**Background**
Small packaging and plastics firms mark lids, caps and housings in batches of a few hundred. Ink rubs off, and sending work out takes days. They want an ultraviolet laser marking station that one person can run standing up, in a room already managed as a laser-controlled area with protective eyewear. We expect to build 60 a year.

The maker is a machine builder with milling, turning, sheet-metal work, welding and printing in house. It has suppliers for cutting, casting, moulding, extrusion, coating and circuit boards.

**Goals**
- Mark any point in a 100 x 100 mm field, with the spot moving at 5 m/s or more.
- Take parts from flat cards up to 190 mm tall and 150 mm wide, weighing up to 5 kg.
- Load and unload at least 350 mm from the marking point; move parts at 250 mm/s or more.
- Show the field live on a screen, seen squarely from above.
- Change part height a few times a day, without tools.

**Constraints**
- The laser is settled: 355 nm, 5 W, water-cooled, 135 x 330 x 113 mm. So is its chiller: 308 mm wide over its filters, 567 long over its ports, 546 high, 27 kg filled, breathing through its sides and rear. It must roll out for service.
- Floor space 1.45 m wide by 1.4 m deep with doors shut, hoses included; height 1.85 m at most.
- Worktop 800 to 1,050 mm high, with room for a monitor and keyboard, carrying 250 N.
- At most 180 kg; two people move it on a flat floor, then it stands level.
- No tipping on a 10 degree slope, under a 250 N push at the top, or under 800 N on the worktop's edge (IEC 61010-1).
- Any rotary hand control stands 6 N·m; the operator's screen stands a 100 N push.
- 230 V, 1.1 kW, IP20, clean indoor air.
- Works cost under 6,000 euros without laser and chiller.

## Design

**What the brief really fixes**

Three demands shape the station. The spot must move at 5 m/s inside a small field. Focus must follow parts from flat to 190 mm tall. And a laser must hang over the work without the station tipping.

**Moving the spot, not the laser**

A gantry could carry the laser over the field. To reach 5 m/s within 10 mm it would need 5² / (2 x 0.01) = 1,250 m/s², which no affordable gantry gives. Two small mirrors steer the beam instead, through a 170 mm f-theta lens. A 110 mm field needs 55 / 170 = 0.32 rad of beam angle, or 9.3 degrees of mirror; the motors allow 20. At 1,200 degrees per second the spot runs at 2 x 20.9 x 170 = 7,100 mm/s.

Both mirror motors sit in one milled block, so a single part sets their right angle and 16 mm offset. A one-piece turned tube joins head and laser, with a spigot and a dowel at each end.

**Bringing parts to the beam**

With the loading place 350 mm from the beam and a quarter turn away, a turntable needs a pitch radius of 350 / 1.41 = 250 mm. With 150 mm parts its disc is about 650 mm across and takes over half the worktop's depth. A flat belt is narrower and leaves the front free.

The belt is 180 mm wide, on rollers 1,228 mm apart. It leaves about 800 mm to load on the left of the beam and 430 mm on the right. The monitor stands in front of much of the left side, so parts go on there near the belt's end. Friction of a 5 kg part and the upper run, at 0.3, is 16 N, or 0.26 N·m at the 32 mm roller; the stepper gives 0.95 N·m steadily. It drives the roller directly and moves the belt at 300 mm/s. The roller tapers 0.3 mm in radius toward its ends to keep the belt central. The idler's axle slides in slots to tension it.

**Focus by hand**

The lens focuses 218 mm below its face. Lifting the belt would lift its motor, guide and sensor too, and change the loading height, so the laser, head, camera and lights rise together. Their travel is 250 mm, enough to focus on parts up to 214 mm tall.

A motor, brake and drive would save about a minute a few times a day. That is little for three more things to buy, so a handwheel turns a Tr16 x 4 screw. Its lead angle is 5.2 degrees against a friction angle near 7, so it holds itself, and a lever clamps it. Raising about 150 N takes 150 x 7 mm x tan 12.2° = 0.23 N·m.

The column is a stock lift-column extrusion, 82 x 80 x 390 mm, with two miniature rails. Taking the 150 N at 150 mm from the screw, each of the four guide blocks sees about 150 x 150 / 94 / 2 = 120 N, and about as much again sideways, because the head hangs forward of the column; they are rated 4.61 kN. Two gussets carry the laser shelf past the handwheel, 26 mm clear of its rim, so fingers are not trapped.

**Looking down the same axis**

A camera beside the 90 mm lens would look in at a slant and distort the picture. A dichroic glass at 45 degrees under the lens passes 355 nm and turns the visible view to a level camera. The lens ends 8 mm above the camera box, enough to unscrew it and take it out forward. Four bar lights hang below the box; in focus, their frame stays 38 mm above the part.

**A cabinet shorter than its table**

The chiller needs a bay 567 mm deep, while the column must stand at y 895, behind the belt. A cabinet as deep as the table would add posts and panels round empty space. The cabinet is therefore 880 x 660 mm, and the table runs on to 1,045.

Welded tube would need a jig, painting and machined seats. At 60 a year, slotted 40 mm aluminium profile, sawn and tapped, is cheaper to start and lets panels, hinges and catches fix anywhere. The top is 8 mm 6061, laser-cut; it weighs 20 kg, and steel of that thickness would weigh nearly three times as much.

The right bay is open at front and rear for the chiller's air. The left bay holds the electrics on a 500 x 680 mm plate, which faces the 580 mm side opening and enters there, so its screws are in reach.

**Keeping it on its feet**

Without ballast, cables and hoses the parts come to about 161 kg, centred 472 mm from the front and about 700 mm up with the head raised. With casters only at the cabinet's corners, the rear wheels can swivel to y 582. A push at the raised head of about 1,579 x 110 / 1,639 = 106 N would tip the station. So each 15 mm rear caster plate runs back as an outrigger to another caster, abreast of the column.

If the station stands on the two outriggers alone, each takes 858 N at up to 273 mm: 234 N·m, or 56 MPa in a root about 111 mm wide and about 72 MPa across the first screw holes, against a yield of 240. An extra screw into the side rail resists the plate being prised off.

With the chiller out and the head up, the weakest direction is to the left. Without ballast a push of 1,315 x 328 / 1,639 = 263 N would tip the station there, only 5% above the target and on weights not yet checked. So a steel plate of 200 x 530 x 12 mm, 10 kg, is screwed under the middle rail, below the bay floors, and adds 98 x 336 / 1,639 = 20 N. With about 4 kg of cables and hoses the station then weighs 175 kg; 25 kg of ballast would make it 190, over the limit.

**How each family is made**

- Plates such as the shelf, gussets and column ends are laser-cut, then drilled; only edges that must be square are milled.
- Bearing housings, the nut block and the mirror block are milled, because their bores locate things.
- Doors, panels and pedestals are folded steel, powder coated. At this volume moulds or castings would not repay their tools.
- Rollers, lens ring and tube are turned.
- Bearings, guides, screw, optics, switchgear, casters and hinges are bought.

**Leads, hoses and stopping**

Leads to the laser, head, camera and lights run uncut through one conduit to the moving shelf, with a loop for the lift; two hoses run beside it. A red mushroom on the front door and a second on the operator panel, over a metre away, each open both channels of a safety relay, which cuts laser, mirrors and feed. A plain black button on the panel would neither stay in nor be known at once as an emergency stop. The chiller and computer stay on.

The doors have no locks, and eyewear is no guard against 230 V, so all that carries it behind them has finger-safe terminals: terminal row, main switch, supplies, breaker, contactors, power relays and filter.

**Putting it together and reaching it later**

End screws are started in the profiles, slid into their slots and tightened through key holes. Floors, panels and the wired backplate follow, then casters, ballast plate, table and doors. The column is built on the bench and bolted down, and camera box, laser and head are hung on it. The endless belt slips over the conveyor before the idler goes in. The chiller goes in near the end, from behind.

**Check against the brief**

- Field and spot speed: met by calculation, 110 mm and 7.1 m/s.
- Parts: met, 214 mm tall and 171 mm wide behind the guide; 5 kg by the torque above.
- Loading distance and belt speed: met. On the shorter side the belt runs 430 mm past the beam, so a part 150 mm long still lies wholly on it at 354 mm; the speed is 300 mm/s.
- View from above: met in layout; the camera's cover of the whole field is to be tested.
- Height change without tools: met, 62.5 turns end to end.
- Chiller: it fits the 380 mm bay, but rolling it out stays open until a loose ramp is drawn and tried. Its sides stand 48 and 63 mm from closed sheets; whether they draw enough air is to be tested at full load, and if not, the side panel needs vents. To the rear it would have to be lifted over the right outrigger, which reaches 275 mm back, and down 157 mm to the floor. So it rolls out forward, once its hoses and leads are unplugged behind, down a slope of 157 / 1,000 or 9 degrees; 27 x 9.81 x 0.157 = 42 N pushes it up again. The ramp is 1 m long and 340 mm wide, folded from 3 mm aluminium with 30 mm rims. Its lip drops into the top slot of the front rail, in place of the cover strip. It goes in the box with each station and isn't drawn in the model.
- Floor space and height: met, about 1.28 x 1.25 m, and 1.65 m with the head up.
- Worktop: met, 940 mm high, with monitor and keyboard in front of the belt; 250 N in the largest bay bends it about 0.2 mm.
- Mass: 175 kg estimated with ballast, cables and hoses, 5 under the limit; to be weighed.
- Moving and levelling: met; at a rolling friction of about 0.05, two people push 1,717 x 0.05 = 86 N between them. Six casters can rock on a dip, so the cabinet's four pads are levelled first and the outriggers' pads run down after.
- Tipping: met by estimate. With the chiller in, the weakest direction is to the right, 25 degrees and (1,579 x 305 + 98 x 336) / 1,639 = 314 N. The worktop's weakest spot, its rear right corner, takes about 2.5 kN. With the chiller out and the head up, the push falls to 263 + 20 = 283 N, a thin margin that a push test must confirm.
- 6 N·m on the handwheel: to be tested. At the lower stop it makes about 4 kN, which puts some 8 kN on one M6 screw of the nut block, close to the 450 x 20.1 = 9 kN at which a stainless one yields. These screws also hold up the laser, so they are of class 12.9, which yields at 1,100 x 20.1 = 22 kN.
- 100 N on the screen: at its top edge, 100 x 460 / 1,620 = 28 MPa in the post, met; the set screws' grip against turning is to be tested.
- Supply: 230 V; the 1.1 kW is met by estimate, with only about 30 W to spare. Chiller 450, laser 200, mirrors 150, feed 96, monitor 22 and the rest about 80 make 998 W, and at a typical 88% the power supplies lose some 70 more. The draw must be measured; if it is over, the feed's current has to drop while the mirrors run.
- IP20: gaps round the electrical bay are 1 to 5 mm; to be tested.
- Cost: not costed. The hand lift, stock profiles and tool-free processes serve it, but all parts must be priced against the 6,000 euros before release.

Other weak spots remain. The beam has no enclosure and the doors have no locks, so safety rests on the controlled room. The mirror amplifiers can give 25 W; the tube alone would need about 50 K to carry that to the laser, so head temperature is to be tested; if it climbs too far, the head needs a fan or water cooling. Marking plastics gives off fumes, and the model has no extraction: the buyer has still to say whether the room has it; if not, the station needs its own.

design.py (build123d, millimetres) builds the pieces and their assembly, and ends with product, the parts list, where each made piece names the folder of its shop programs. Its other words: bodies: what moves as one, the first standing still; joins: how the copies of a body hold; joints: a tree, each at 0 in the pose drawn; after: joints that move first; holds_by: the pair that keeps a setting, or hand, or load; loose: taken away before the rest moves; flexible: thin and springy; stops: copies that meet at the end of a range; couples: gears, screws, belts and cables; cables: drawn only; order: each copy with the way it comes from, and how far; show: about six seconds of the product at work; comes_out: pulls right out; carries: the load of its use; yearly: how many are made in a year; spec: the ratings, loads, sizes and flows of such a product; drives: what moves each axis; tools: tool points with their payload; unit: two parts of one bought reducer or screw. Part 1 of 5:

FILE: design.py
import math
from collections import defaultdict
from functools import cache
from itertools import cycle, product as combine

from build123d import *


# Ultraviolet laser marking station. x runs along the conveyor from the cabinet's middle, y from its front face to the back.
UP, DOWN, RIGHT, LEFT, BACK, FRONT = (0, 0, 1), (0, 0, -1), (1, 0, 0), (-1, 0, 0), (0, 1, 0), (0, -1, 0)
SIDES = (-1, 1)

# Metric screws, by nominal size
PITCH = {3: 0.5, 4: 0.7, 5: 0.8, 6: 1, 8: 1.25}
CORE = {3: 2.5, 4: 3.3, 5: 4.2, 6: 5, 8: 6.8}
CLEAR = {3: 3.4, 4: 4.5, 5: 5.5, 6: 6.6, 8: 9}
CAP_HEAD = {3: 5.5, 4: 7, 5: 8.5, 6: 10, 8: 13}
BUTTON_HEAD = {3: 5.7, 4: 7.6, 5: 9.5, 6: 10.5, 8: 14}
COUNTERBORE = {3: 6, 4: 8, 5: 10, 6: 11}
KEY = {3: 2.5, 4: 3, 5: 4, 6: 5, 8: 6}
SUNK_HEAD = 2.24  # ISO 10642 head, in diameters
CLINCH = {3: 4.2, 4: 5.4, 5: 6.4}  # holes for clinch nuts
LEAD_IN, TIGHT, FIT = 0.5, 0.015, 0.008  # chamfer at a seat's mouth; a bearing's seat under its ring; a journal over or under its bore

# Slotted profiles, slot 8 with a core for M8
PROFILE, SLOT, LIP, SLOT_DEEP = 40, 8.2, 4.5, 12.2
TRACK, TRACK_LIP, TRACK_DEEP = 30, 2.1, 9
ACCESS, END_TAP = 7, 24  # key hole for the end screws and their thread

# Cabinet
WIDTH, DEPTH, TABLE_DEPTH, FRAME_H, TABLE_T = 880, 660, 1045, 815, 8
CASTER_H, CASTER_PLATE, CASTER_PLATE_T, CASTER_IN, CASTER_HOLES, CASTER_SWIVEL = 102, 120, 15, 64, 58, -63
CASTER_REAR_IN = (66, 40)  # from the side and from the back
CASTER_RAIL_SCREW = 110
OUTRIGGER_IN, OUTRIGGER_TIP, OUTRIGGER_CORNER = 150, 80, 10  # each rear plate runs on under the overhang, to a caster abreast of the column
OUTRIGGER_SCREW = 85  # a second screw in the side rail, where the outrigger prises its plate off
CASTER_WHEEL, CASTER_TRAIL, CASTER_PAD_X = 58, 38, -15
BALLAST, BALLAST_SCREWS = (200, 530, 12), (-200, 0, 200)  # 10 kg of steel under the middle rail, against a push with the chiller out
FRAME_Z = CASTER_H + CASTER_PLATE_T
FRAME_TOP = FRAME_Z + FRAME_H
TABLE_Z = FRAME_TOP + TABLE_T
HALF = PROFILE / 2
POST_X, FRONT_Y, REAR_Y, LAST_Y = WIDTH / 2 - HALF, HALF, DEPTH - HALF, TABLE_DEPTH - HALF
LOW_Z, HIGH_Z = FRAME_Z + HALF, FRAME_TOP - HALF
CROSS_L, SIDE_L, TOP_SIDE_L = WIDTH - 2 * PROFILE, DEPTH - 2 * PROFILE, TABLE_DEPTH - PROFILE
BAY_W, BAY_H, BAY_FLOOR = (CROSS_L - PROFILE) / 2, FRAME_H - 2 * PROFILE, FRAME_Z + PROFILE
BAY_X, BAY_Z = HALF + BAY_W / 2, BAY_FLOOR + BAY_H / 2
STRIP_W, STRIP_T = 10.5, 0.8
BRACKET_LEG, BRACKET_T = 36, 5  # cast corner brackets of the column's cross rail

# Doors and panels
SKIN, FLOOR_T, GAP, WALL_PLAY = 1.2, 1.5, 2, 0.6
DOOR_FLANGE, PANEL_FLANGE, PANEL_SCREW_Z, FLOOR_SCREW_Y = 15, 30, 250, 190
HINGE_W, HINGE_H, HINGE_T, HINGE_HOLE_X, HINGE_HOLE_Z, HINGE_AXIS = 52, 54, 5, 18, 16, 6
FRONT_HINGE_Z, SIDE_HINGE_Z, DOOR_SWING = (206, 826), (266, 826), 110
PULL_W, PULL_H, PULL_CUT, PULL_IN, SIDE_PULL_IN = 51, 114, (35, 99), 74, 45
PULL_MOUTH, PULL_LIP_X, PULL_LIP_H = (21, 88), -5, 10
CATCH_Z, CATCH_SEAT = 660, 7
RECESS_W, RECESS_H, RECESS_DEEP, RECESS_AT = 283, 64, 30, (2, 280)
RCBO_X, STOP_X, BUTTON_X, SWITCH_HOLE = -107, -47, (6, 57, 108), 22.3  # 22 mm panel switches, IEC 60947-5-1
RCBO_W, RCBO_NOSE, RCBO_SHOULDER, RCBO_SCREW = 36, 45, 44, (32, 9)  # DIN 43880 size 1
RCBO_H, RCBO_POLE = 82, 9  # its terminals open in the top and the underside
RCBO_BRACKET_T = 1.5
HARNESS_AT = (100, -60)  # on the door's inner face
FAN_AT, FAN_HOLES, FAN_BORE, FILTER_T = (20, 250), 105, 114, 10  # 120 mm fan
VENT_AT, VENT_SLOT, VENT_PITCH, VENT_COUNT = (20, -270), (60, 5), (72, 12), (3, 8)
ENTRY_X, ENTRY_HOLE, GLAND_HOLE = -80, 32.2, 20.2  # cable entries in the rear panel

# Backplate and what it carries, about its middle, x toward the front
PLATE_W, PLATE_H, PLATE_T, PLATE_Y, PLATE_Z, PLATE_STAND, PLATE_POSTS = 500, 680, 2, 340, 530, 25, (235, 325)
DIN_W, DIN_H, DIN_L, DIN_AT, DIN_SCREWS = 35, 7.5, 420, (-6, 265), (-200, 0, 200)  # EN 60715 TH35 rail
DUCT, DUCT_WALL, DUCT_PITCH, DUCT_L, RISER_L = 40, 1.5, 16, 448, 368
DUCT_X, DUCT_Y, RISER_AT, DUCT_SCREW = 24, (170, -150), (-220, 10), 136
WIRE_Z, UPPER_ROW, LOWER_ROW = 20, 105, -205
DIN_GEAR = {"Terminal row": (-176, 64, 60, 40), "Breaker": (-112, 36, 82, 62), "Contactor": (-64, 45, 78, 76), "Power relay": (16, 15.8, 80, 72),
            "Safety relay": (40, 22.5, 98, 92), "Controller": (96, 75, 90, 68), "Mains filter": (176, 45, 80, 58)}  # x, width, height, depth
DIN_TWINS = {"Contactor": 48, "Power relay": 128}  # from the first of a pair to the second
CASES = {"Laser supply": (-128, UPPER_ROW, 115, 215, 30), "Scanner supply": (0, UPPER_ROW, 115, 215, 30), "Control supply": (112, UPPER_ROW, 97, 159, 30),
         "Card supply": (208, UPPER_ROW, 51, 62.5, 28), "Feed driver": (-160, LOWER_ROW, 76, 118, 34), "Computer": (160, LOWER_ROW, 128, 110, 48)}  # x, top, width, height, depth
CASE_FOOT, CASE_SCREW = (32, 10, 2), 8  # a foot at each end; its screw lies between two wires
MAINS_CASES = [name for name in CASES if name.endswith("supply")]
LEDGE, LEDGE_END, LEDGE_Z, SHROUD_T = 14, 4, 25, 0.8  # the step of a case that holds its terminal screws, and the cover over it
CARD_X, CARD_SIZE, IO_X, IO_SIZE, CARD_STAND = 32, (96, 120), -64, (80, 100), 10
IO_TERMINALS, IO_TERMINAL_Y = {"supply": -27, "controller": -16, "lights": 0, "chiller": 27, "sensor": 16}, 44.5
BOARD_T, BOARD_EDGE, BOARD_HOLE, BOARD_CORNER = 1.6, 4, 3.2, 2
EARTH_AT = (-228, 228)
TABLE_EARTH = (-289, 520)  # under the left pedestal

# Conveyor
TRACK_Y, TRACK_Z, TRACK_GAUGE, TRACK_L, TRACK_X = 570, 1065, 220, 1180, -38
ROLLER_D, ROLLER_L, BELT_W, BELT_T, BED_T = 32, 186, 180, 1.5, 4
CROWN, CROWN_L = 0.3, 45  # the drive roller tapers to its ends, which keeps the belt in the middle
BLOCK_H, DRIVE_NOSE, DRIVE_SET, IDLER_BLOCK_L, IDLER_SET, TAIL_L, TAIL_SCREWS = 40, 18, 28, 41, 20, 40, (14, 30)
DRIVE_X, IDLER_X = TRACK_X - TRACK_L / 2 - DRIVE_SET, TRACK_X + TRACK_L / 2 + IDLER_SET
BELT_Z = TRACK_Z + ROLLER_D / 2 + BELT_T
ANGLE_SLOT_Z = 32
BAR_X, BAR_W, BAR_H, BED_SCREW_Y = (-522, -180, 180, 522), 20, 25, 60
BAR_L, BAR_TOP, TRACK_OUT = TRACK_GAUGE - TRACK, ROLLER_D / 2 - BED_T, (TRACK_GAUGE + TRACK) / 2
CLIP_8, CLIP_12 = (7.6, 0.9), (11.5, 1.1)  # grooves to DIN 471
B608, B6901, B7001, B51101 = (8, 22, 7), (12, 24, 6), (12, 28, 8), (12, 26, 9)  # bore, outside, width
MOUNT, MOUNT_L, MOUNT_SPIGOT, MOUNT_SCREWS = 58, 40, 2, 13
COUPLING, COUPLING_AT, COUPLING_SCREW = (19, 25), 7, (6.3, 4)  # its screws: off the axis, from each end
NEMA, NEMA_L, NEMA_HOLES, NEMA_PILOT, NEMA_SHAFT, ENCODER_L = 56.4, 76, 47.14, 38.1, 21, 24  # NEMA 23
IDLER_SEAT, IDLER_BORE, AXLE_D, TENSION = 7.5, 20, 14, (14, 28)
PEDESTAL_X, PEDESTAL_W, PEDESTAL_D, PEDESTAL_H, PEDESTAL_T, PEDESTAL_FOOT, PEDESTAL_SCREWS = 289, 212, 335, 88, 2.5, 32, (75, 185)
ANGLE_W, ANGLE_H, ANGLE_FOOT, ANGLE_HOLE_X, ANGLE_HOLE_Y = 80, 55, 28, 21, 18
GUIDE_X, GUIDE_L, GUIDE_H, GUIDE_FOOT, GUIDE_T, GUIDE_GAP, GUIDE_SCREW = -385, 484, 32, 38, 1.5, 0.3, 161
GUIDE_LIFT = round(BELT_Z + GUIDE_GAP - TRACK_Z - TRACK / 2, 1)  # the guide all but touches the belt, so that a card can't pass under it
SENSOR_X, SENSOR_Z, SENSOR_STRIP = 100, 1090, (22, 96, 3)
PART, PART_X = (90, 60, 12), -300  # the plastic lid that is marked

# Lift column, about the axis of its screw
SCREW_X, SCREW_Y, SCREW_D, SCREW_LEAD = 2, 895, 16, 4
COLUMN_W, COLUMN_H, COLUMN_BACK, COLUMN_LIP, COLUMN_WALL, END_PLATE_T = 80, 390, -34, 48, 4, 10
DECK, DECK_T, DECK_SLOT, COLUMN_PORTS = 35, 7, 22, ((-26, -32), (-26, 32), (20, -32), (20, 32))
FOOT, FOOT_X, FOOT_SCREWS = 130, 7, ((-45, 30), (-52, 52))
COLUMN_Z = TABLE_Z + END_PLATE_T
COLUMN_TOP = COLUMN_Z + COLUMN_H
RAIL_Y, RAIL_PITCH, RAIL_HOLES, GUIDE_BLOCK_H, GUIDE_BLOCK_L, GUIDE_BLOCK_Z, GUIDE_BLOCK_HOLES = 20, 40, 10, 16, 42, 47, (10, 12.5)  # size 15 miniature rail
HOUSING, LOWER_H, HOUSING_SCREW, THRUST_DEEP, THRUST_WASHER, CLAMP_DOWN = 46, 18, 17, 17, 2.7, 23
LOWER_FLOAT, LOWER_PLAY = 1, 0.02  # under and round the lower bearing, which takes up the column's sawn length
NUT_D, NUT_FLANGE, NUT_FLANGE_T, NUT_CIRCLE, NUT_BLOCK_H, NECK_SCREW = 22, 42, 6, 32, 30, 7.5
WHEEL_D, WHEEL_Z, WHEEL_HUB_H, WHEEL_H, WHEEL_BORE, CRANK, CRANK_ANGLE = 100, 1356, 24, 37, 10, 38, 222
HAND_ROOM = WHEEL_D / 2 + 26  # what rises past the handwheel keeps this far from its axis: 25 for a finger, ISO 13854
LEVER_STUD, LEVER_TILT = 30, 8
SCALE_W, SCALE_L, SCALE_T, SCALE_STEP, SCALE_TICKS = 12, 380, 0.8, 5, (4, 8)
LIFT_DOWN, LIFT_UP = 85, 165

# Carriage and laser
CARRIAGE_X, CARRIAGE_T, CARRIAGE_W, CARRIAGE_H, CARRIAGE_SINK = DECK + GUIDE_BLOCK_H, 12, 120, 142, 5.5
NUT_Z = COLUMN_Z + CARRIAGE_H / 2 + LIFT_DOWN  # the carriage plate stops on the foot
UPPER_H = COLUMN_TOP - NUT_Z - LIFT_UP - NUT_BLOCK_H / 2  # the nut block stops on the upper housing
SHELF_Z, SHELF_T, SHELF_X, SHELF_Y, SHELF_EAR = 1342, 8, (85, 228), (-250, 195), 73
GUSSET_X, GUSSET_LEG, GUSSET_W, GUSSET_T, GUSSET_TIP, GUSSET_BELOW = 47, 40, 68, 8, 16, 64
GUSSET_Y, GUSSET_TOP_SCREWS, GUSSET_SIDE_SCREWS = (CARRIAGE_W + GUSSET_T) / 2, (60, 82, 104), (-52, 0, 52)
CONDUIT_AT, CONDUIT_PLATE, CONDUIT_SCREW = (138, 255), (50, 112, 3), (14, -74)  # the conduit's gland behind the shelf, and its plate's screws about it
LASER_X, LASER_Y, LASER_W, LASER_L, LASER_H, LASER_END = 160, 760, 135, 330, 113, 8
LASER_Z = SHELF_Z + SHELF_T
LASER_FEET, LEVELLERS = ((-48, 48), (36, 294)), ((-58, 58), (18, 312))
TUBE_D, FLANGE_D, FLANGE_T, FLANGE_HUB, FLANGE_L, FLANGE_CIRCLE = 32, 52, 6, 38, 22, 45
SPIGOT_D, FLANGE_SPIGOT, TUBE_BORE, EXPANDER_BORE, EXPANDER_DEEP = 30, 2, 16, 25, 64
DOWEL_PRESS, DOWEL_SLIP = 2.99, 3.02  # reamed holes for a 3 mm dowel

# Scan head, about the lens axis at its underside
LENS_X, LENS_Y, HEAD_Z = 143, 537, 1390
HEAD_W, HEAD_H, HEAD_FRONT, HEAD_REAR, COVER_T, BASE_T, BACK_T, LID_T = 96, 84, -69, 63, 3, 8, 10, 4
HEAD_IN, BACK_Y = HEAD_W / 2 - COVER_T, HEAD_REAR - BACK_T
COVER_PLAY = 0.7  # the cover is bent this much wider than its plates, and its screws draw the legs in
COVER_W = HEAD_W + COVER_PLAY
BEAM_Z, MIRROR_GAP, APERTURE, BEAM_HOLE = 20, 16, 44, 14  # for a 10 mm beam
MIRROR_SWING = 20  # to the motors' own stops, where the mirrors still clear each other; the field takes 10
GALVO_D, GALVO_L, GALVO_CAP_D, GALVO_CAP_L, GALVO_PIN = 18, 33, 22, 16, 1.2
MIRROR_W, MIRROR_T, MIRROR_ROOT, X_MIRROR_L, Y_MIRROR_L = 16, 1.5, 3, 14, 26
X_FACE, Y_FACE = BEAM_Z + MIRROR_ROOT + X_MIRROR_L / 2, -MIRROR_ROOT - Y_MIRROR_L / 2  # where the shafts leave the motors
CLAMP_X, CLAMP_Y, CLAMP_Z, SLIT = (-14, 1, 28), (Y_FACE - GALVO_L, -18, 20), (33, X_FACE + GALVO_L), 1.5  # steps of the galvanometer block, on which the motors' caps stop
BLOCK_SCREWS, BLOCK_DOWELS, PILLAR = ((15, -36), (22, -25)), ((23, -38), (13, -23)), (20, -36)
CARRIER_X, CARRIER_Y, CARRIER_L, CARRIER_H, CARRIER_T, CARRIER_FOOT, CARRIER_SCREW, SERVO_STAND = 44, -10, 90, 70, 2, 15.5, (10.5, 30), 8
SERVO_SIZE, SERVO_Z, INTERFACE_SIZE, INTERFACE_Z, INTERFACE_STAND = (88, 62), 38, (76, 38), 60, 8
SERVO_INLET, SERVO_COIL, SERVO_COMMAND, SERVO_SENSOR, INTERFACE_OUTLET = (-38, 1), (-38, -12), (-38, 15.5), (12, 26), 22
AMPLIFIER_AT, AMPLIFIER, AMPLIFIER_TAB, AMPLIFIER_LEADS = (-8, -26), (20, 19.6, 4.5), (3, 6.5, 3.3), (1.7, 20.5, 25.6)  # TO-220 with 11 leads, about its screw: pitch and the two rows
KEY_HOLE, KEY_HOLE_D = (-24, -2), 4.3  # through servo board and carrier, to a motor's clamp screw
X_PINCH, Y_PINCH = [(CARRIER_Y + s * KEY_HOLE[0], BASE_T + SERVO_Z + KEY_HOLE[1]) for s in SIDES]  # y, z of the clamp screws
BACK_SCREWS, LID_SCREWS, COVER_LOW, COVER_HIGH = (-30, 39), (-20, 20), (-52, 36), 60
DSUB_SHELL, DSUB_CUT, DSUB_SCREWS = (27.5, 10.7), (28.5, 11.4), 33.3  # DA-15 connector to IEC 60807-3: its rear shell, the opening for it and its screws
LENS_THREAD, RING_D, RING_H, RING_WEB, RING_BORE, RING_CIRCLE, LENS_D, LENS_H = 85, 94, 12, 4, 50, 62, 90, 28  # M85 x 1 lens mount; the lens unscrews into the 8 mm above the camera box and leaves to the front
WORKING_DISTANCE = 218

# Camera box and lights
BOX_X, BOX_Y, BOX_W, BOX_L, BOX_H = 152, 602, 130, 230, 94
BOX_SIDE_T, BOX_END_T, BOX_TOP_T, BOX_FLOOR_T, BOX_SCREW_X, BOX_SCREW_Z = 5, 8, 6, 3, 40, 31
BOX_Z, BOX_IN_W, BOX_IN_H = SHELF_Z - BOX_H, BOX_W - 2 * BOX_SIDE_T, BOX_H - BOX_TOP_T - BOX_FLOOR_T
BOX_LENS, BOX_HANG = (LENS_X - BOX_X, LENS_Y - BOX_Y), ((-45, 45), (58, 98))
BOX_INLET, BOX_WINDOW, BOX_WINDOW_CORNER = 80, 84, 4  # openings in top and floor, for the beam at the corners of the 110 mm field
DICHROIC, HOLDER, HOLDER_GROOVE, HOLDER_SCREW = (111, 114, 2), (96, 20, 8), 4, (30, 5.8)
CAMERA, CAMERA_L, CAMERA_Y, CAMERA_SCREW = 29, 42, 41, 9
RISER_H = (BOX_IN_H - CAMERA) / 2
LIGHT_Y, LIGHT_DROP, LIGHT_OUT, LIGHT_L, LIGHT_W, LIGHT_H, LIGHT_END_SCREW, LIGHT_TOP_SCREW = 550, 42, 150, 220, 30, 34, 7, 18
LIGHT_AIM = 25  # each bar shines inward, this far below the level: at the middle of the field, in focus
SPLITTER_AT, SPLITTER, SPLITTER_LEAN = (231, 755, 1130), (20, 14, 52), 11
HANGER_W, HANGER_H, HANGER_T, HANGER_SLOT_Y, HANGER_SCREW_Z = 60, 139, 3, 14, 26
CORNER_LEG, CORNER_H, CORNER_T = 72, 38, 2

# Operator panel
POST_AT, POST_D, POST_WALL, PANEL_Z, PANEL_TURN = (343, 935), 35, 2, 1254, 70
SOCKET_D, SOCKET_H, SOCKET_FLOOR, POST_BORE, POST_FOOT_D, POST_FOOT_T, POST_FOOT_CIRCLE, COLLAR_CIRCLE = 52, 42, 10, 25, 80, 6, 66, 38
PANEL_W, PANEL_D, PANEL_H, PANEL_KNEE, PANEL_LEAN, PANEL_T = 160, 150, 200, 62, 30, 1.5
PANEL_BUTTON_X, PANEL_BUTTON_Z, PANEL_TAB_SCREW, PANEL_LAMP_Y = (-45, 0, 45), 31, (55, 12), -15
PANEL_PLATE, PANEL_PLATE_Y, PANEL_PLATE_SCREWS = (104, 120, 5), -8, (42, 52)
SCREEN, SCREEN_CUT, SCREEN_SCREWS = (144, 114), (125, 95), (67.5, 52)

# Bought units that stand on the station
CHILLER_X, CHILLER_Y, CHILLER_W, CHILLER_L, CHILLER_H, CHILLER_LIFT = 222, 35, 294, 545, 418, 74
CHILLER_DISPLAY, CHILLER_SWITCH, CHILLER_CASTER, CHILLER_HANDLE = (-55, 424), (94, 425), (120, 32), 42
CHILLER_PORTS = ((-90, 440), (-40, 440))  # water out and in
MONITOR_AT, MONITOR_W, MONITOR_H, MONITOR_LOW, MONITOR_TILT, MONITOR_TURN = (-290, 262), 480, 288, 91, 8, 3
KEYBOARD_AT, KEYBOARD_W, KEYBOARD_D, KEY_PITCH = (-182, 85), 474, 150, 20
MOUSE_AT = (98, 82)
TABLE_GROMMET, TABLE_GROMMET_D, SPARE_HOLES = (-200, 820), 60, ((351, 318), (382, 318))


def at(origin, z=UP, x=None):
    """A place whose z axis points along z."""
    return Location(Plane(origin=origin, x_dir=x, z_dir=z))


def grid(xs, ys, zs=(0,)):
    return list(combine(xs, ys, zs))


def both(size):
    return (-size, size)


def ring(diameter, count, start, z=0, centre=(0, 0)):
    """Points on a bolt circle."""
    angles = [math.radians(start + 360 * k / count) for k in range(count)]
    return [(centre[0] + diameter / 2 * math.cos(a), centre[1] + diameter / 2 * math.sin(a), z) for a in angles]


def board_holes(size, z=0, centre=(0, 0)):
    return [(centre[0] + x, centre[1] + y, z) for x, y, _ in grid(both(size[0] / 2 - BOARD_EDGE), both(size[1] / 2 - BOARD_EDGE))]


def case_centre(name):
    x, top, _, height, *_ = CASES[name]
    return x, top - height / 2


def case_holes(name, z=0, centre=(0, 0)):
    return [(centre[0] - s * CASE_SCREW, centre[1] + s * (CASES[name][3] + CASE_FOOT[1]) / 2, z) for s in SIDES]


# Hole patterns that two pieces share
TABLE_SLOTS = ([((s * POST_X, y), BACK) for s in SIDES for y in (330, 760, 985)] + [((x, y), RIGHT) for x in both(120) for y in (FRONT_Y, SCREW_Y)])
REAR_CASTERS = (CASTER_REAR_IN, (OUTRIGGER_IN, DEPTH - SCREW_Y))
STANDOFF_HOLES = [(PLATE_Y - DEPTH / 2 + x, PLATE_Z - BAY_Z + y, 0) for x, y, _ in grid(*map(both, PLATE_POSTS))]
PEDESTAL_HOLES = grid(both(PEDESTAL_SCREWS[0]), both(PEDESTAL_SCREWS[1]))
FOOT_HOLES = grid(*FOOT_SCREWS)
HOUSING_HOLES = grid(both(HOUSING_SCREW), both(HOUSING_SCREW))
RAIL_SCREWS = [COLUMN_H / 2 + RAIL_PITCH * (k - (RAIL_HOLES - 1) / 2) for k in range(RAIL_HOLES)]
BLOCK_HOLES = [(y + dy, z + dz) for y in both(RAIL_Y) for z in both(GUIDE_BLOCK_Z) for dy in both(GUIDE_BLOCK_HOLES[1]) for dz in both(GUIDE_BLOCK_HOLES[0])]
CARD_AT, IO_AT = (CARD_X, LOWER_ROW - CARD_SIZE[1] / 2), (IO_X, LOWER_ROW - IO_SIZE[1] / 2)
DUCT_HOLES = [(DUCT_X + d, y) for y in DUCT_Y for d in both(DUCT_SCREW)] + [(RISER_AT[0], RISER_AT[1] + d) for d in both(DUCT_SCREW)]
PLATE_NUTS = {4: [(DIN_AT[0] + x, DIN_AT[1]) for x in DIN_SCREWS] + [*DUCT_HOLES, EARTH_AT] + [p[:2] for name in CASES for p in case_holes(name, centre=case_centre(name))],
              3: [p[:2] for p in board_holes(CARD_SIZE, centre=CARD_AT) + board_holes(IO_SIZE, centre=IO_AT)]}
ENTRY_Z, GLAND_Z = [PLATE_Z + RISER_AT[1] + DUCT_PITCH * k for k in (6, 2, -2)], PLATE_Z + RISER_AT[1] - DUCT_PITCH * 8
FLANGE_HOLES, FLANGE_DOWEL = ring(FLANGE_CIRCLE, 4, 45), FLANGE_CIRCLE / 2
CONDUIT_HOLES = grid(both(CONDUIT_SCREW[0]), [CONDUIT_SCREW[1]])
CARRIER_HOLES = [(s * (CARRIER_X - CARRIER_SCREW[0]), CARRIER_Y + y) for s in SIDES for y in both(CARRIER_SCREW[1])]
BOX_END_Y = (BOX_L - BOX_END_T) / 2
BOX_LID_HOLES = grid(both(BOX_SCREW_X), both(BOX_END_Y))
HOLDER_HOLES = [(BOX_LENS[1] + (u - HOLDER_SCREW[1]) * math.sqrt(0.5), (u + HOLDER_SCREW[1]) * math.sqrt(0.5)) for u in both(HOLDER_SCREW[0])]
PANEL_SLOPE = math.degrees(math.atan2(PANEL_LEAN, PANEL_H - PANEL_KNEE))
SCREEN_SEAT = at((0, (PANEL_LEAN - PANEL_D) / 2, (PANEL_KNEE + PANEL_H) / 2), FRONT, RIGHT) * Rot(-PANEL_SLOPE, 0, 0)


# ---------------------------------------------------------------- features, used inside a BuildPart

def block(x, y, z, mode=Mode.ADD):
    """A box between the given limits."""
    with Locations((sum(x) / 2, sum(y) / 2, sum(z) / 2)):
        Box(abs(x[1] - x[0]), abs(y[1] - y[0]), abs(z[1] - z[0]), mode=mode)


def boss(d, height, points=((0, 0, 0),), out=UP):
    with Locations(*[at(p, out) for p in points]):
        Cylinder(d / 2, height, align=(Align.CENTER, Align.CENTER, Align.MIN))


def bore(d, depth, points=((0, 0, 0),), out=UP):
    """Holes that start at the points, on a face that looks along out."""
    with Locations(*[at(p, out) for p in points]):
        Cylinder(d / 2, depth, align=(Align.CENTER, Align.CENTER, Align.MAX), mode=Mode.SUBTRACT)


def cone(d, inner, points, out):
    with Locations(*[at(p, out) for p in points]):
        Cone(inner / 2, d / 2, (d - inner) / 2, align=(Align.CENTER, Align.CENTER, Align.MAX), mode=Mode.SUBTRACT)


def tapped(m, depth, points, out=UP):
    """Blind threads, drilled three pitches deeper."""
    bore(m, depth, points, out)
    bore(CORE[m], depth + 3 * PITCH[m], points, out)


def countersunk(m, depth, points, out=UP):
    bore(CLEAR[m], depth, points, out)
    cone(SUNK_HEAD * m, CLEAR[m], points, out)


def counterbored(m, sink, depth, points, out=UP):
    bore(CLEAR[m], depth, points, out)
    bore(COUNTERBORE[m], sink, points, out)


def seat(d, depth, point, out=UP):
    """A bore that fits, with its lead-in."""
    bore(d, depth, [point], out)
    cone(d + 2 * LEAD_IN, d, [point], out)


def outline(plane, *points):
    with BuildSketch(plane) as sketch:
        Polygon(*points, align=None)
    return sketch.sketch


def spin(*points, mode=Mode.ADD):
    """Revolves a half section of (radius, z) points."""
    revolve(outline(Plane.XZ, *points), Axis.Z, mode=mode)


def folded(plane, t, *points):
    """The section of a sheet whose middle runs through the points, bent to an inside radius of one thickness."""
    path = [Vector(*p) for p in points]
    ways = [(b - a).normalized() for a, b in zip(path, path[1:])]
    turns = list(zip([ways[0], *ways], [*ways, ways[-1]]))
    shifts = [Vector(-(a + b).Y, (a + b).X) * (t / 2 / (1 + a.dot(b))) for a, b in turns]
    with BuildSketch(plane) as sketch:
        Polygon(*[p - s for p, s in zip(path, shifts)], *[p + s for p, s in zip(path[::-1], shifts[::-1])], align=None)
        for p, s, (a, b) in list(zip(path, shifts, turns))[1:-1]:
            inward = s * math.copysign(1, a.cross(b).Z)
            fillet(sketch.vertices().sort_by_distance(p + inward)[0], t)
            fillet(sketch.vertices().sort_by_distance(p - inward)[0], 2 * t)
    return sketch.sketch


def tray(w, h, t, side, end):
    """A sheet with its outer face on z = 0 and four flanges folded down, the corners relieved."""
    for plane, across, along, deep in ((Plane.XZ, w, h, side), (Plane.YZ, h, w, end)):
        edge = (across - t) / 2
        extrude(folded(plane, t, (-edge, -deep), (-edge, -t / 2), (edge, -t / 2), (edge, -deep)), amount=along / 2 - 2.5 * t, both=True)


def window(plane, w, h, r, depth, centres=((0, 0),)):
    """Openings with round corners, cut to each side of the plane; slots where r is half the width."""
    with BuildSketch(plane) as sketch:
        with Locations(*centres):
            if 2 * r < min(w, h):
                RectangleRounded(w, h, r)
            else:
                SlotOverall(max(w, h), min(w, h), rotation=90 * (h > w))
    extrude(sketch.sketch, amount=depth, both=True, mode=Mode.SUBTRACT)


def slab(w, h, r, z, centre=(0, 0), taper=0):
    """A plate with round corners between two heights."""
    with BuildSketch(Plane.XY.offset(z[0])) as sketch:
        with Locations(centre):
            RectangleRounded(w, h, r)
    extrude(sketch.sketch, amount=z[1] - z[0], taper=taper)


def hexagon(flats, z, mode=Mode.ADD):
    with BuildSketch(Plane.XY.offset(z[0])) as sketch:
        RegularPolygon(flats / 2, 6, major_radius=False)
    extrude(sketch.sketch, amount=z[1] - z[0], mode=mode)


# ---------------------------------------------------------------- cabinet

def profile_section(size=PROFILE):
    lip, deep, room, web, void = {PROFILE: (LIP, SLOT_DEEP, 10, 1.4, 7), TRACK: (TRACK_LIP, TRACK_DEEP, 8.3, 1.4, 3.7)}[size]
    face, floor = size / 2, size / 2 - deep
    half = [(floor, floor - web), (room + web, room), (face - lip, room), (face - lip, SLOT / 2), (face + 1, SLOT / 2)]
    with BuildSketch() as section:
        RectangleRounded(size, size, size / 16)
        with PolarLocations(0, 4):
            Polygon(*[(x, -y) for x, y in half], *half[::-1], align=None, mode=Mode.SUBTRACT)
        with GridLocations(size - 3 - void, size - 3 - void, 2, 2):
            RectangleRounded(void, void, 1, mode=Mode.SUBTRACT)
        Circle(CORE[8] / 2, mode=Mode.SUBTRACT)
    return section.sketch


def member(length, across_x=(), across_y=(), ends=(0, 1)):
    """A length of profile along z, its core tapped M8, with key holes for the screws of the members that meet it."""
    with BuildPart() as bar:
        extrude(profile_section(), amount=length)
        for end in ends:
            bore(8, END_TAP, [(0, 0, end * length)], UP if end else DOWN)
        for z in across_x:
            bore(ACCESS, PROFILE, [(HALF, 0, z)], RIGHT)
        for z in across_y:
            bore(ACCESS, PROFILE, [(0, HALF, z)], BACK)
    return bar.part


def make_front_post():
    joints = (HALF, FRAME_H - HALF)
    return member(FRAME_H, joints, joints)


def make_rear_post():
    return member(FRAME_H - PROFILE, [HALF], [HALF])


def make_divider():
    return member(BAY_H)


def make_cross_rail():
    return member(CROSS_L, [CROSS_L / 2], [CROSS_L / 2])


def make_side_rail():
    return member(SIDE_L)


def make_top_side_rail():
    return member(TOP_SIDE_L, [y - PROFILE for y in (REAR_Y, SCREW_Y, LAST_Y)], [REAR_Y - PROFILE], ends=[0])


def caster_holes(centre, z=0):
    return ring(CASTER_HOLES * math.sqrt(2), 4, 45, z, centre)


def make_caster_plate():
    """The origin lies under the cabinet's corner."""
    with BuildPart() as plate:
        slab(CASTER_PLATE, CASTER_PLATE, 2, (-CASTER_PLATE_T, 0), (CASTER_PLATE / 2,) * 2)
        countersunk(8, CASTER_PLATE_T, [(HALF, HALF, -CASTER_PLATE_T)], DOWN)
        countersunk(6, CASTER_PLATE_T, [(CASTER_RAIL_SCREW, HALF, -CASTER_PLATE_T), (HALF, CASTER_RAIL_SCREW, -CASTER_PLATE_T)], DOWN)
        countersunk(6, CASTER_PLATE_T, caster_holes((CASTER_IN, CASTER_IN)))
    return plate.part


def make_rear_caster_plate():
    """Drawn for the right corner, x inward and y to the front; countersunk on both faces, and turned over for the left."""
    outer, inner, last, first = [c + d for c in REAR_CASTERS[1] for d in both(OUTRIGGER_TIP / 2)]
    with BuildPart() as plate:
        with BuildSketch() as plan:
            Polygon((0, 0), (outer, last), (inner, last), (inner, first), (CASTER_PLATE, 0), (CASTER_PLATE, CASTER_PLATE), (0, CASTER_PLATE), align=None)
            fillet([v for v in plan.vertices() if v.Y < HALF], OUTRIGGER_CORNER)
            fillet(plan.vertices().group_by(Axis.Y)[-1], 2)
        extrude(amount=-CASTER_PLATE_T)
        for z, out in ((0, UP), (-CASTER_PLATE_T, DOWN)):
            countersunk(8, CASTER_PLATE_T, [(HALF, HALF, z)], out)
            countersunk(6, CASTER_PLATE_T, [(CASTER_RAIL_SCREW, HALF, z), (HALF, CASTER_RAIL_SCREW, z), (HALF, OUTRIGGER_SCREW, z)], out)
            for centre in REAR_CASTERS:
                countersunk(6, CASTER_PLATE_T, caster_holes(centre, z), out)
    return plate.part


def make_ballast_plate():
    w, length, t = BALLAST
    with BuildPart() as plate:
        slab(w, length, 5, (0, t))
        countersunk(6, t, [(0, y, 0) for y in BALLAST_SCREWS], DOWN)
    return plate.part


def make_table():
    with BuildPart() as table:
        slab(WIDTH, TABLE_DEPTH, 2.5, (-TABLE_T, 0), (0, TABLE_DEPTH / 2))
        countersunk(8, TABLE_T, grid(both(POST_X), [FRONT_Y]))
        countersunk(6, TABLE_T, [(*p, 0) for p, _ in TABLE_SLOTS])
        bore(6, TABLE_T, [(s * PEDESTAL_X + x, TRACK_Y + y, 0) for s in SIDES for x, y, _ in PEDESTAL_HOLES])
        bore(6, TABLE_T, ring(POST_FOOT_CIRCLE, 3, 90, centre=POST_AT) + [(*p, 0) for p in SPARE_HOLES])
        bore(8, TABLE_T, [(SCREW_X + x, SCREW_Y + y, 0) for x, y, _ in FOOT_HOLES])
        bore(TABLE_GROMMET_D, TABLE_T, [(*TABLE_GROMMET, 0)])
        bore(POST_BORE, TABLE_T, [(*POST_AT, 0)])
        bore(4, TABLE_T, [(*TABLE_EARTH, 0)])
    return table.part


def wall(w, h, t, screw_y):
    """A panel that fills an opening of the frame and is screwed to it through two flanges, which spring out by the play."""
    tray(w - WALL_PLAY, h, t, PANEL_FLANGE, DOOR_FLANGE)
    bore(CLEAR[5], w, grid([w / 2], both(screw_y), [-HALF]), RIGHT)


def make_side_panel():
    with BuildPart() as panel:
        wall(SIDE_L, BAY_H - GAP, SKIN, PANEL_SCREW_Z)
    return panel.part


def make_partition():
    with BuildPart() as panel:
        wall(SIDE_L, BAY_H - GAP, SKIN, PANEL_SCREW_Z)
        bore(7.1, SKIN, STANDOFF_HOLES)  # for M5 clinch standoffs
    return panel.part


def make_rear_panel():
    with BuildPart() as panel:
        wall(BAY_W, BAY_H - GAP, SKIN, PANEL_SCREW_Z)
        bore(FAN_BORE, SKIN, [(*FAN_AT, 0)])
        bore(CLEAR[4], SKIN, ring(FAN_HOLES * math.sqrt(2), 4, 45, centre=FAN_AT))
        window(Plane.XY, *VENT_SLOT, VENT_SLOT[1] / 2, SKIN, [p.position + Vector(*VENT_AT) for p in GridLocations(*VENT_PITCH, *VENT_COUNT).local_locations])
        bore(ENTRY_HOLE, SKIN, [(-BAY_X - ENTRY_X, z - BAY_Z, 0) for z in ENTRY_Z])
        bore(GLAND_HOLE, SKIN, [(-BAY_X - ENTRY_X, GLAND_Z - BAY_Z, 0)])
    return panel.part


def make_bay_floor():
    with BuildPart() as floor:
        wall(BAY_W, SIDE_L - GAP, FLOOR_T, FLOOR_SCREW_Y)
    return floor.part


def door(opening, hinge_side, hinge_z, pull_in):
    tray(opening - 2 * GAP, BAY_H - 2 * GAP, SKIN, DOOR_FLANGE, DOOR_FLANGE)
    hinge_x = hinge_side * (opening / 2 + HALF - 2 * HINGE_HOLE_X)
    bore(CLINCH[5], SKIN, [(hinge_x, z - BAY_Z + dz, 0) for z in hinge_z for dz in both(HINGE_HOLE_Z)])
    window(Plane.XY, *PULL_CUT, 1, SKIN, [(-hinge_side * (opening / 2 - pull_in), 0)])


def make_front_door():
    with BuildPart() as leaf:
        door(BAY_W, 1, FRONT_HINGE_Z, PULL_IN)
        window(Plane.XY, RECESS_W, RECESS_H, 2, SKIN, [RECESS_AT])
    return leaf.part


def make_side_door():
    with BuildPart() as leaf:
        door(SIDE_L, -1, SIDE_HINGE_Z, SIDE_PULL_IN)
    return leaf.part


def make_switch_tray():
    with BuildPart() as pan:
        tray(RECESS_W + 2 * SKIN, RECESS_H + 2 * SKIN, SKIN, RECESS_DEEP, RECESS_DEEP)
        window(Plane.XY, RCBO_W + 1, RCBO_NOSE + 1, 0.6, SKIN, [(RCBO_X, 0)])
        bore(SWITCH_HOLE, SKIN, grid((STOP_X, *BUTTON_X), [0]))
        bore(CLEAR[3], SKIN, grid([RCBO_X + RCBO_SCREW[0]], both(RCBO_SCREW[1])))
    return pan.part


def make_rcbo_bracket():
    """Its free leg is as wide as a TH35 rail."""
    t, web = RCBO_BRACKET_T, RCBO_W / 2 + 4.5
    with BuildPart() as bracket:
        extrude(folded(Plane.XZ, t, (-RCBO_W / 2 - 2, -t / 2), (web, -t / 2), (web, RCBO_SHOULDER - t / 2), (web + 16, RCBO_SHOULDER - t / 2)), amount=DIN_W / 2, both=True)
        bore(CLINCH[3], t, grid([RCBO_SCREW[0]], both(RCBO_SCREW[1]), [RCBO_SHOULDER]))
    return bracket.part


def make_backplate():
    with BuildPart() as plate:
        slab(PLATE_W, PLATE_H, 5, (-PLATE_T, 0))
        bore(CLEAR[5], PLATE_T, grid(*map(both, PLATE_POSTS)))
        for m, points in PLATE_NUTS.items():
            bore(CLINCH[m], PLATE_T, [(*p, 0) for p in points])
    return plate.part


def bare_board(size):
    with BuildPart() as board:
        slab(*size, BOARD_CORNER, (0, BOARD_T))
        bore(BOARD_HOLE, BOARD_T, board_holes(size, BOARD_T))
    return board.part


def make_io_board():
    return bare_board(IO_SIZE)


def make_servo_board():
    with BuildPart() as board:
        add(bare_board(SERVO_SIZE))
        bore(KEY_HOLE_D, BOARD_T, [(*KEY_HOLE, BOARD_T)])
    return board.part


def make_interface_board():
    return bare_board(INTERFACE_SIZE)


# ---------------------------------------------------------------- conveyor

def make_pedestal():
    t, y = PEDESTAL_T, (PEDESTAL_D - PEDESTAL_T) / 2
    half = [(y, PEDESTAL_H - t / 2), (y, t / 2), (PEDESTAL_D / 2 + PEDESTAL_FOOT, t / 2)]
    with BuildPart() as hat:
        extrude(folded(Plane.YZ, t, *[(-a, b) for a, b in half[::-1]], *half), amount=PEDESTAL_W / 2, both=True)
        bore(CLEAR[6], t, [(x, y, t) for x, y, _ in PEDESTAL_HOLES])
        bore(CLINCH[5], t, grid(both(ANGLE_HOLE_X), both(TRACK_OUT + ANGLE_HOLE_Y), [PEDESTAL_H]))
    return hat.part


def make_track_angle():
    t = PEDESTAL_T
    with BuildPart() as angle:
        extrude(folded(Plane.YZ, t, (t / 2, ANGLE_H), (t / 2, t / 2), (ANGLE_FOOT, t / 2)), amount=ANGLE_W / 2, both=True)
        fillet(angle.edges().filter_by(Axis.Y).group_by(Axis.Z)[-1], 4)
        window(Plane.XZ, CLEAR[5], 38, CLEAR[5] / 2, t, [(x, ANGLE_SLOT_Z) for x in both(ANGLE_HOLE_X)])
        bore(CLEAR[5], t, grid(both(ANGLE_HOLE_X), [ANGLE_HOLE_Y], [t]))
    return angle.part


def make_track_rail():
    with BuildPart() as rail:
        extrude(profile_section(TRACK), amount=TRACK_L / 2, both=True)
        bore(CLEAR[4], TRACK, grid([TRACK / 2], [0], BAR_X), RIGHT)
    return rail.part


def make_track_bar():
    """The origin lies at the height of the rails' middle."""
    with BuildPart() as bar:
        block(both(BAR_W / 2), both(BAR_L / 2), (BAR_TOP - BAR_H, BAR_TOP))
        for side in SIDES:
            tapped(4, 11, [(0, side * BAR_L / 2, 0)], (0, side, 0))
        tapped(4, 10, grid([0], both(BED_SCREW_Y), [BAR_TOP]))
    return bar.part


def make_belt_bed():
    """The upper run of the belt slides on it."""
    with BuildPart() as bed:
        slab(TRACK_L, ROLLER_L, 3, (-BED_T, 0))
        countersunk(4, BED_T, grid(BAR_X, both(BED_SCREW_Y)))
    return bed.part


def end_block(head, tail_way):
    """A head in line with the rail, whose end lies at x = 0, and a tail that is screwed under it."""
    block(head, both(TRACK / 2), both(BLOCK_H / 2))
    block((0, tail_way * TAIL_L), both(TRACK / 2), (-BLOCK_H / 2, -TRACK / 2))
    bore(CLEAR[5], (BLOCK_H - TRACK) / 2, grid([tail_way * x for x in TAIL_SCREWS], [0], [-TRACK / 2]))


def make_front_drive_block():
    with BuildPart() as bearer:
        end_block((-DRIVE_SET - DRIVE_NOSE, 0), 1)
        bore(17, TRACK, [(-DRIVE_SET, -TRACK / 2, 0)], FRONT)
        seat(B608[1] - TIGHT, B608[2], (-DRIVE_SET, -TRACK / 2, 0), FRONT)
    return bearer.part


def make_rear_drive_block():
    with BuildPart() as bearer:
        end_block((-DRIVE_SET - DRIVE_NOSE, 0), 1)
        bore(17, TRACK, [(-DRIVE_SET, TRACK / 2, 0)], BACK)
        seat(B608[1] - TIGHT, B608[2] + MOUNT_SPIGOT, (-DRIVE_SET, TRACK / 2, 0), BACK)
        counterbored(4, 5, TRACK, grid([x - DRIVE_SET for x in both(MOUNT_SCREWS)], [-TRACK / 2], both(MOUNT_SCREWS)), FRONT)
    return bearer.part


def make_idler_block():
    with BuildPart() as bearer:
        end_block((0, IDLER_BLOCK_L), -1)
        width = B6901[0] + 0.2
        window(Plane.XZ, TENSION[1] - TENSION[0] + width, width, width / 2, TRACK, [(sum(TENSION) / 2, 0)])
        bore(CLEAR[5], IDLER_BLOCK_L - TENSION[1], [(IDLER_BLOCK_L, 0, 0)], RIGHT)
    return bearer.part


def make_motor_mount():
    """Its spigot holds the rear bearing; the far face is NEMA 23."""
    with BuildPart() as mount:
        slab(MOUNT, MOUNT, 3, (0, MOUNT_L))
        boss(B608[1] - 0.05, MOUNT_SPIGOT, out=DOWN)
        bore(17, MOUNT_L + MOUNT_SPIGOT, [(0, 0, MOUNT_L)])
        bore(24, MOUNT_L - 5, [(0, 0, MOUNT_L)])
        seat(NEMA_PILOT + 0.1, 2.5, (0, 0, MOUNT_L))
        tapped(5, 13, grid(both(NEMA_HOLES / 2), both(NEMA_HOLES / 2), [MOUNT_L]))
        tapped(4, 12, grid(both(MOUNT_SCREWS), both(MOUNT_SCREWS)), DOWN)
        bore(6, MOUNT / 2, grid([COUPLING_SCREW[0]], [MOUNT / 2], (COUPLING_AT + COUPLING_SCREW[1], COUPLING_AT + COUPLING[1] - COUPLING_SCREW[1])), BACK)  # key holes for the coupling
    return mount.part


def journal(d, fit, start, clip, end, groove):
    """The half section of a shaft's end: a bearing seat from the shoulder at start, fit over d, with a circlip groove (diameter, width) at clip. The rest slides."""
    way, r, tip = math.copysign(1, end), (d + fit) / 2, (d - FIT) / 2
    return [(r, start), (r, clip), (groove[0] / 2, clip), (groove[0] / 2, clip + way * groove[1]), (tip, clip + way * groove[1]),
            (tip, end - way * LEAD_IN), (tip - LEAD_IN, end), (0, end)]


DRIVE_CLIPS = (-TRACK_OUT, TRACK_OUT - MOUNT_SPIGOT)
AXLE_CLIP = ROLLER_L / 2 - IDLER_SEAT + B6901[2]


def make_drive_roller():
    r, body, (front, rear) = ROLLER_D / 2, ROLLER_L / 2, DRIVE_CLIPS
    half = [(r, body - CROWN_L), (r - CROWN, body - 1), (r - CROWN - 1, body), (6, body)]
    with BuildPart() as roller:
        spin(*journal(B608[0], FIT, front + B608[2], front, front - 3, CLIP_8)[::-1], (6, front + B608[2]), *[(x, -z) for x, z in half[::-1]],
             *half, (6, rear - B608[2]), *journal(B608[0], FIT, rear - B608[2], rear, rear + 19, CLIP_8))
    return roller.part


def make_idler_roller():
    r, end = ROLLER_D / 2, ROLLER_L / 2
    with BuildPart() as roller:
        spin((IDLER_BORE / 2, -end), (r - 1, -end), (r, 1 - end), (r, end - 1), (r - 1, end), (IDLER_BORE / 2, end))
        for side in SIDES:
            seat(B6901[1] - TIGHT, IDLER_SEAT, (0, 0, side * end), (0, 0, side))
    return roller.part


def make_idler_axle():
    shoulder, end = ROLLER_L / 2 - IDLER_SEAT, TRACK_OUT
    half = [(AXLE_D / 2, shoulder), *journal(B6901[0], -FIT, shoulder, AXLE_CLIP, end, CLIP_12)]
    with BuildPart() as axle:
        spin(*[(r, -z) for r, z in half[::-1]], *half)
        bore(5, AXLE_D, grid([AXLE_D / 2], [0], both(TRACK_GAUGE / 2)), RIGHT)
    return axle.part


def make_part_guide():
    t = GUIDE_T
    with BuildPart() as guide:
        extrude(folded(Plane.YZ, t, (-10, t / 2), (GUIDE_FOOT - 10, t / 2), (GUIDE_FOOT - 10, GUIDE_H)), amount=GUIDE_L / 2, both=True)
        fillet(guide.edges().filter_by(Axis.Y).group_by(Axis.Z)[-1], 14)
        window(Plane.XY, CLEAR[5], 14, CLEAR[5] / 2, t, [(x, 2) for x in both(GUIDE_SCREW)])
    return guide.part


def make_sensor_strip():
    w, h, t = SENSOR_STRIP
    with BuildPart() as strip:
        slab(w, h, 6, (0, t), (0, 8 - h / 2))
        bore(6.2, t, [(0, 0, t)])
        window(Plane.XY, CLEAR[5], 68, CLEAR[5] / 2, t, [(0, -48)])
    return strip.part


# ---------------------------------------------------------------- lift

def column_section(stock=0):
    """The fluted profile that is sold by the metre for the lift columns of marking machines. stock: what it has to spare on the rail seats."""
    side = COLUMN_W / 2
    with BuildSketch() as section:
        with Locations(((COLUMN_BACK + COLUMN_LIP) / 2, 0)):
            Rectangle(COLUMN_LIP - COLUMN_BACK, COLUMN_W)
        fillet(section.vertices().group_by(Axis.X)[0], 6)
        with Locations((DECK + stock, 0)):
            Rectangle(COLUMN_W, COLUMN_W - 6, align=(Align.MIN, Align.CENTER), mode=Mode.SUBTRACT)
        with Locations((COLUMN_BACK + COLUMN_WALL, 0)):
            RectangleRounded(DECK - DECK_T - COLUMN_BACK - COLUMN_WALL, COLUMN_W - 2 * COLUMN_WALL, 2, align=(Align.MIN, Align.CENTER), mode=Mode.SUBTRACT)
        Rectangle(COLUMN_W, DECK_SLOT, align=(Align.MIN, Align.CENTER), mode=Mode.SUBTRACT)
        with Locations(*[(x + math.copysign(1, x), y) for x, y in COLUMN_PORTS if x < 0]):
            RectangleRounded(14, 13, 5)
        with Locations(*[(x + 2, y) for x, y in COLUMN_PORTS if x > 0]):
            RectangleRounded(17, 13, 2)
        with Locations(*COLUMN_PORTS):
            Circle(CORE[6] / 2, mode=Mode.SUBTRACT)
        with Locations(*[(x, s * (side + 1.5)) for x in (-14, -2, 10) for s in SIDES], *[(COLUMN_BACK - 1.5, y) for y in both(18)]):
            Circle(2.7, mode=Mode.SUBTRACT)  # flutes
    return section.sketch

def make_column():
    with BuildPart() as column:
        extrude(column_section(), amount=COLUMN_H)
        bore(6, 18, [(*p, COLUMN_H) for p in COLUMN_PORTS])
        bore(6, 18, [(*p, 0) for p in COLUMN_PORTS], DOWN)
        bore(3, DECK_T, grid([DECK], both(RAIL_Y), RAIL_SCREWS), RIGHT)
        bore(7, COLUMN_WALL, [(COLUMN_BACK, 0, COLUMN_H - CLAMP_DOWN)], LEFT)
    return column.part


def make_column_foot():
    with BuildPart() as foot:
        slab(FOOT, FOOT, 8, (0, END_PLATE_T), (FOOT_X, 0))
        bore(CLEAR[8], END_PLATE_T, FOOT_HOLES, DOWN)
        countersunk(6, END_PLATE_T, [(*p, 0) for p in COLUMN_PORTS], DOWN)
        countersunk(4, END_PLATE_T, HOUSING_HOLES[::3], DOWN)
    return foot.part


def make_column_cap():
    with BuildPart() as cap:
        block((COLUMN_BACK, COLUMN_LIP), both(COLUMN_W / 2), (-END_PLATE_T, 0))
        fillet(cap.edges().filter_by(Axis.Z).group_by(Axis.X)[0], 6)
        bore(13, END_PLATE_T)
        countersunk(6, END_PLATE_T, [(*p, 0) for p in COLUMN_PORTS])
        countersunk(4, END_PLATE_T, HOUSING_HOLES)
    return cap.part


def make_upper_housing():
    """A thrust bearing above carries the weight, an angular bearing below the push at the lower stop. Between them the lever pinches the journal against the bore."""
    with BuildPart() as housing:
        slab(HOUSING, HOUSING, 3, (-UPPER_H, 0))
        bore(B7001[0] + 0.3, UPPER_H)
        bore(20, B7001[2] + 2, [(0, 0, -UPPER_H)], DOWN)
        seat(B51101[1] + 0.5, THRUST_DEEP, (0, 0, 0))
        seat(B7001[1] - TIGHT, B7001[2], (0, 0, -UPPER_H), DOWN)
        tapped(4, 12, HOUSING_HOLES)
        bore(6, HOUSING / 2, [(-HOUSING / 2, 0, -CLAMP_DOWN)], LEFT)
    return housing.part


def make_lower_housing():
    """Its bearing floats."""
    with BuildPart() as housing:
        slab(HOUSING, HOUSING, 3, (0, LOWER_H))
        bore(17, LOWER_H, out=DOWN)
        seat(B6901[1] + LOWER_PLAY, B6901[2] + LOWER_FLOAT, (0, 0, LOWER_H))
        bore(4, LOWER_H, HOUSING_HOLES[::3], DOWN)
    return housing.part


def make_nut_block():
    """Its neck reaches through the column's slot to the carriage plate."""
    top, body, neck = NUT_BLOCK_H / 2, HOUSING / 2 - 1, DECK_SLOT / 2 - 1
    with BuildPart() as carrier:
        block(both(body), both(body), both(top))
        block((0, CARRIAGE_X), both(neck), both(top))
        fillet([e for e in carrier.edges().filter_by(Axis.Z) if e.center().X < CARRIAGE_X - 1], 5.5)
        seat(NUT_D + 0.05, NUT_BLOCK_H, (0, 0, -top), DOWN)
        tapped(4, 12, ring(NUT_CIRCLE, 4, 45, -top), DOWN)
        tapped(6, 17, grid([CARRIAGE_X], [0], both(NECK_SCREW)), RIGHT)
    return carrier.part


def make_height_scale():
    with BuildPart() as scale_strip:
        block(both(SCALE_W / 2), both(SCALE_L / 2), (0, SCALE_T))
        with BuildSketch(Plane.XY.offset(SCALE_T)):
            for k in range(1, SCALE_L // SCALE_STEP):
                with Locations((SCALE_W / 2 - 1, k * SCALE_STEP - SCALE_L / 2)):
                    Rectangle(SCALE_TICKS[1 - k % 2], 0.2, align=(Align.MAX, Align.CENTER))
        extrude(amount=-0.3, mode=Mode.SUBTRACT)
    return scale_strip.part


def make_carriage_plate():
    """It stays below the handwheel. The origin lies on the inner face, at the height of the nut."""
    with BuildPart() as plate:
        block((0, CARRIAGE_T), both(CARRIAGE_W / 2), both(CARRIAGE_H / 2))
        counterbored(3, CARRIAGE_SINK, CARRIAGE_T, [(CARRIAGE_T, y, z) for y, z in BLOCK_HOLES], RIGHT)
        counterbored(6, CARRIAGE_SINK + 1, CARRIAGE_T, grid([CARRIAGE_T], [0], both(NECK_SCREW)), RIGHT)
        for side in SIDES:
            tapped(5, 14, grid([CARRIAGE_T / 2], [side * CARRIAGE_W / 2], GUSSET_SIDE_SCREWS), (0, side, 0))
    return plate.part


def make_gusset(stock=0):
    """One before and one behind the handwheel carry the shelf. x from the lift screw, z from its nut; stock: what the laser leaves on the top edge."""
    top, leg, tip = SHELF_Z - NUT_Z, GUSSET_X + GUSSET_LEG, GUSSET_X + GUSSET_W
    with BuildPart() as gusset:
        extrude(outline(Plane.XZ, (GUSSET_X, top + stock), (GUSSET_X, -GUSSET_BELOW), (leg, -GUSSET_BELOW), (leg, top - GUSSET_TIP - tip + leg), (tip, top - GUSSET_TIP), (tip, top + stock)),
                amount=GUSSET_T / 2, both=True)
        fillet([e for e in gusset.edges().filter_by(Axis.Y) if e.center().Z < top - 1], 4)
        bore(CLEAR[5], GUSSET_T, grid([CARRIAGE_X + CARRIAGE_T / 2], [GUSSET_T / 2], GUSSET_SIDE_SCREWS), BACK)
        tapped(4, 10, grid(GUSSET_TOP_SCREWS, [0], [top]))
    return gusset.part


SHELF_HOLES = grid(GUSSET_TOP_SCREWS, both(GUSSET_Y))


def make_laser_shelf():
    """Its two ears reach round the handwheel. The origin lies on the axis of the lift screw, in the top face."""
    (left, right), (front, rear) = SHELF_X, SHELF_Y
    under_laser = lambda pattern: [(LASER_X - SCREW_X + x, LASER_Y - SCREW_Y + y, 0) for x, y, _ in grid(*pattern)]
    with BuildPart() as shelf:
        extrude(outline(Plane.XY, (left, front), (right, front), (right, rear), (left, rear), (left, SHELF_EAR), (GUSSET_X, SHELF_EAR), (GUSSET_X, -SHELF_EAR), (left, -SHELF_EAR)), amount=SHELF_T, dir=DOWN)
        fillet(shelf.edges().filter_by(Axis.Z), 5)
        bore(2 * HAND_ROOM, SHELF_T)
        countersunk(4, SHELF_T, SHELF_HOLES)
        countersunk(5, SHELF_T, [(BOX_X - SCREW_X + x, BOX_Y - SCREW_Y + y, 0) for x, y, _ in grid(*BOX_HANG)])
        bore(CLEAR[5], SHELF_T, under_laser(LASER_FEET))
        bore(6, SHELF_T, under_laser(LEVELLERS))
        bore(4, SHELF_T, [(CONDUIT_AT[0] + x, CONDUIT_AT[1] + y, 0) for x, y, _ in CONDUIT_HOLES])
    return shelf.part


def make_conduit_plate():
    """Holds the conduit's end behind the laser. The origin lies in the gland's hole."""
    w, length, t = CONDUIT_PLATE
    with BuildPart() as plate:
        slab(w, length, 8, (-t, 0), (0, (w - length) / 2 + 2))
        bore(ENTRY_HOLE, t)
        bore(CLEAR[4], t, CONDUIT_HOLES)
    return plate.part


# ---------------------------------------------------------------- beam path and scan head

TUBE_L = LASER_Y - LENS_Y - HEAD_REAR
TUBE_DOWELS = [((0, FLANGE_DOWEL, 0), DOWN), ((0, FLANGE_DOWEL, TUBE_L), UP)]
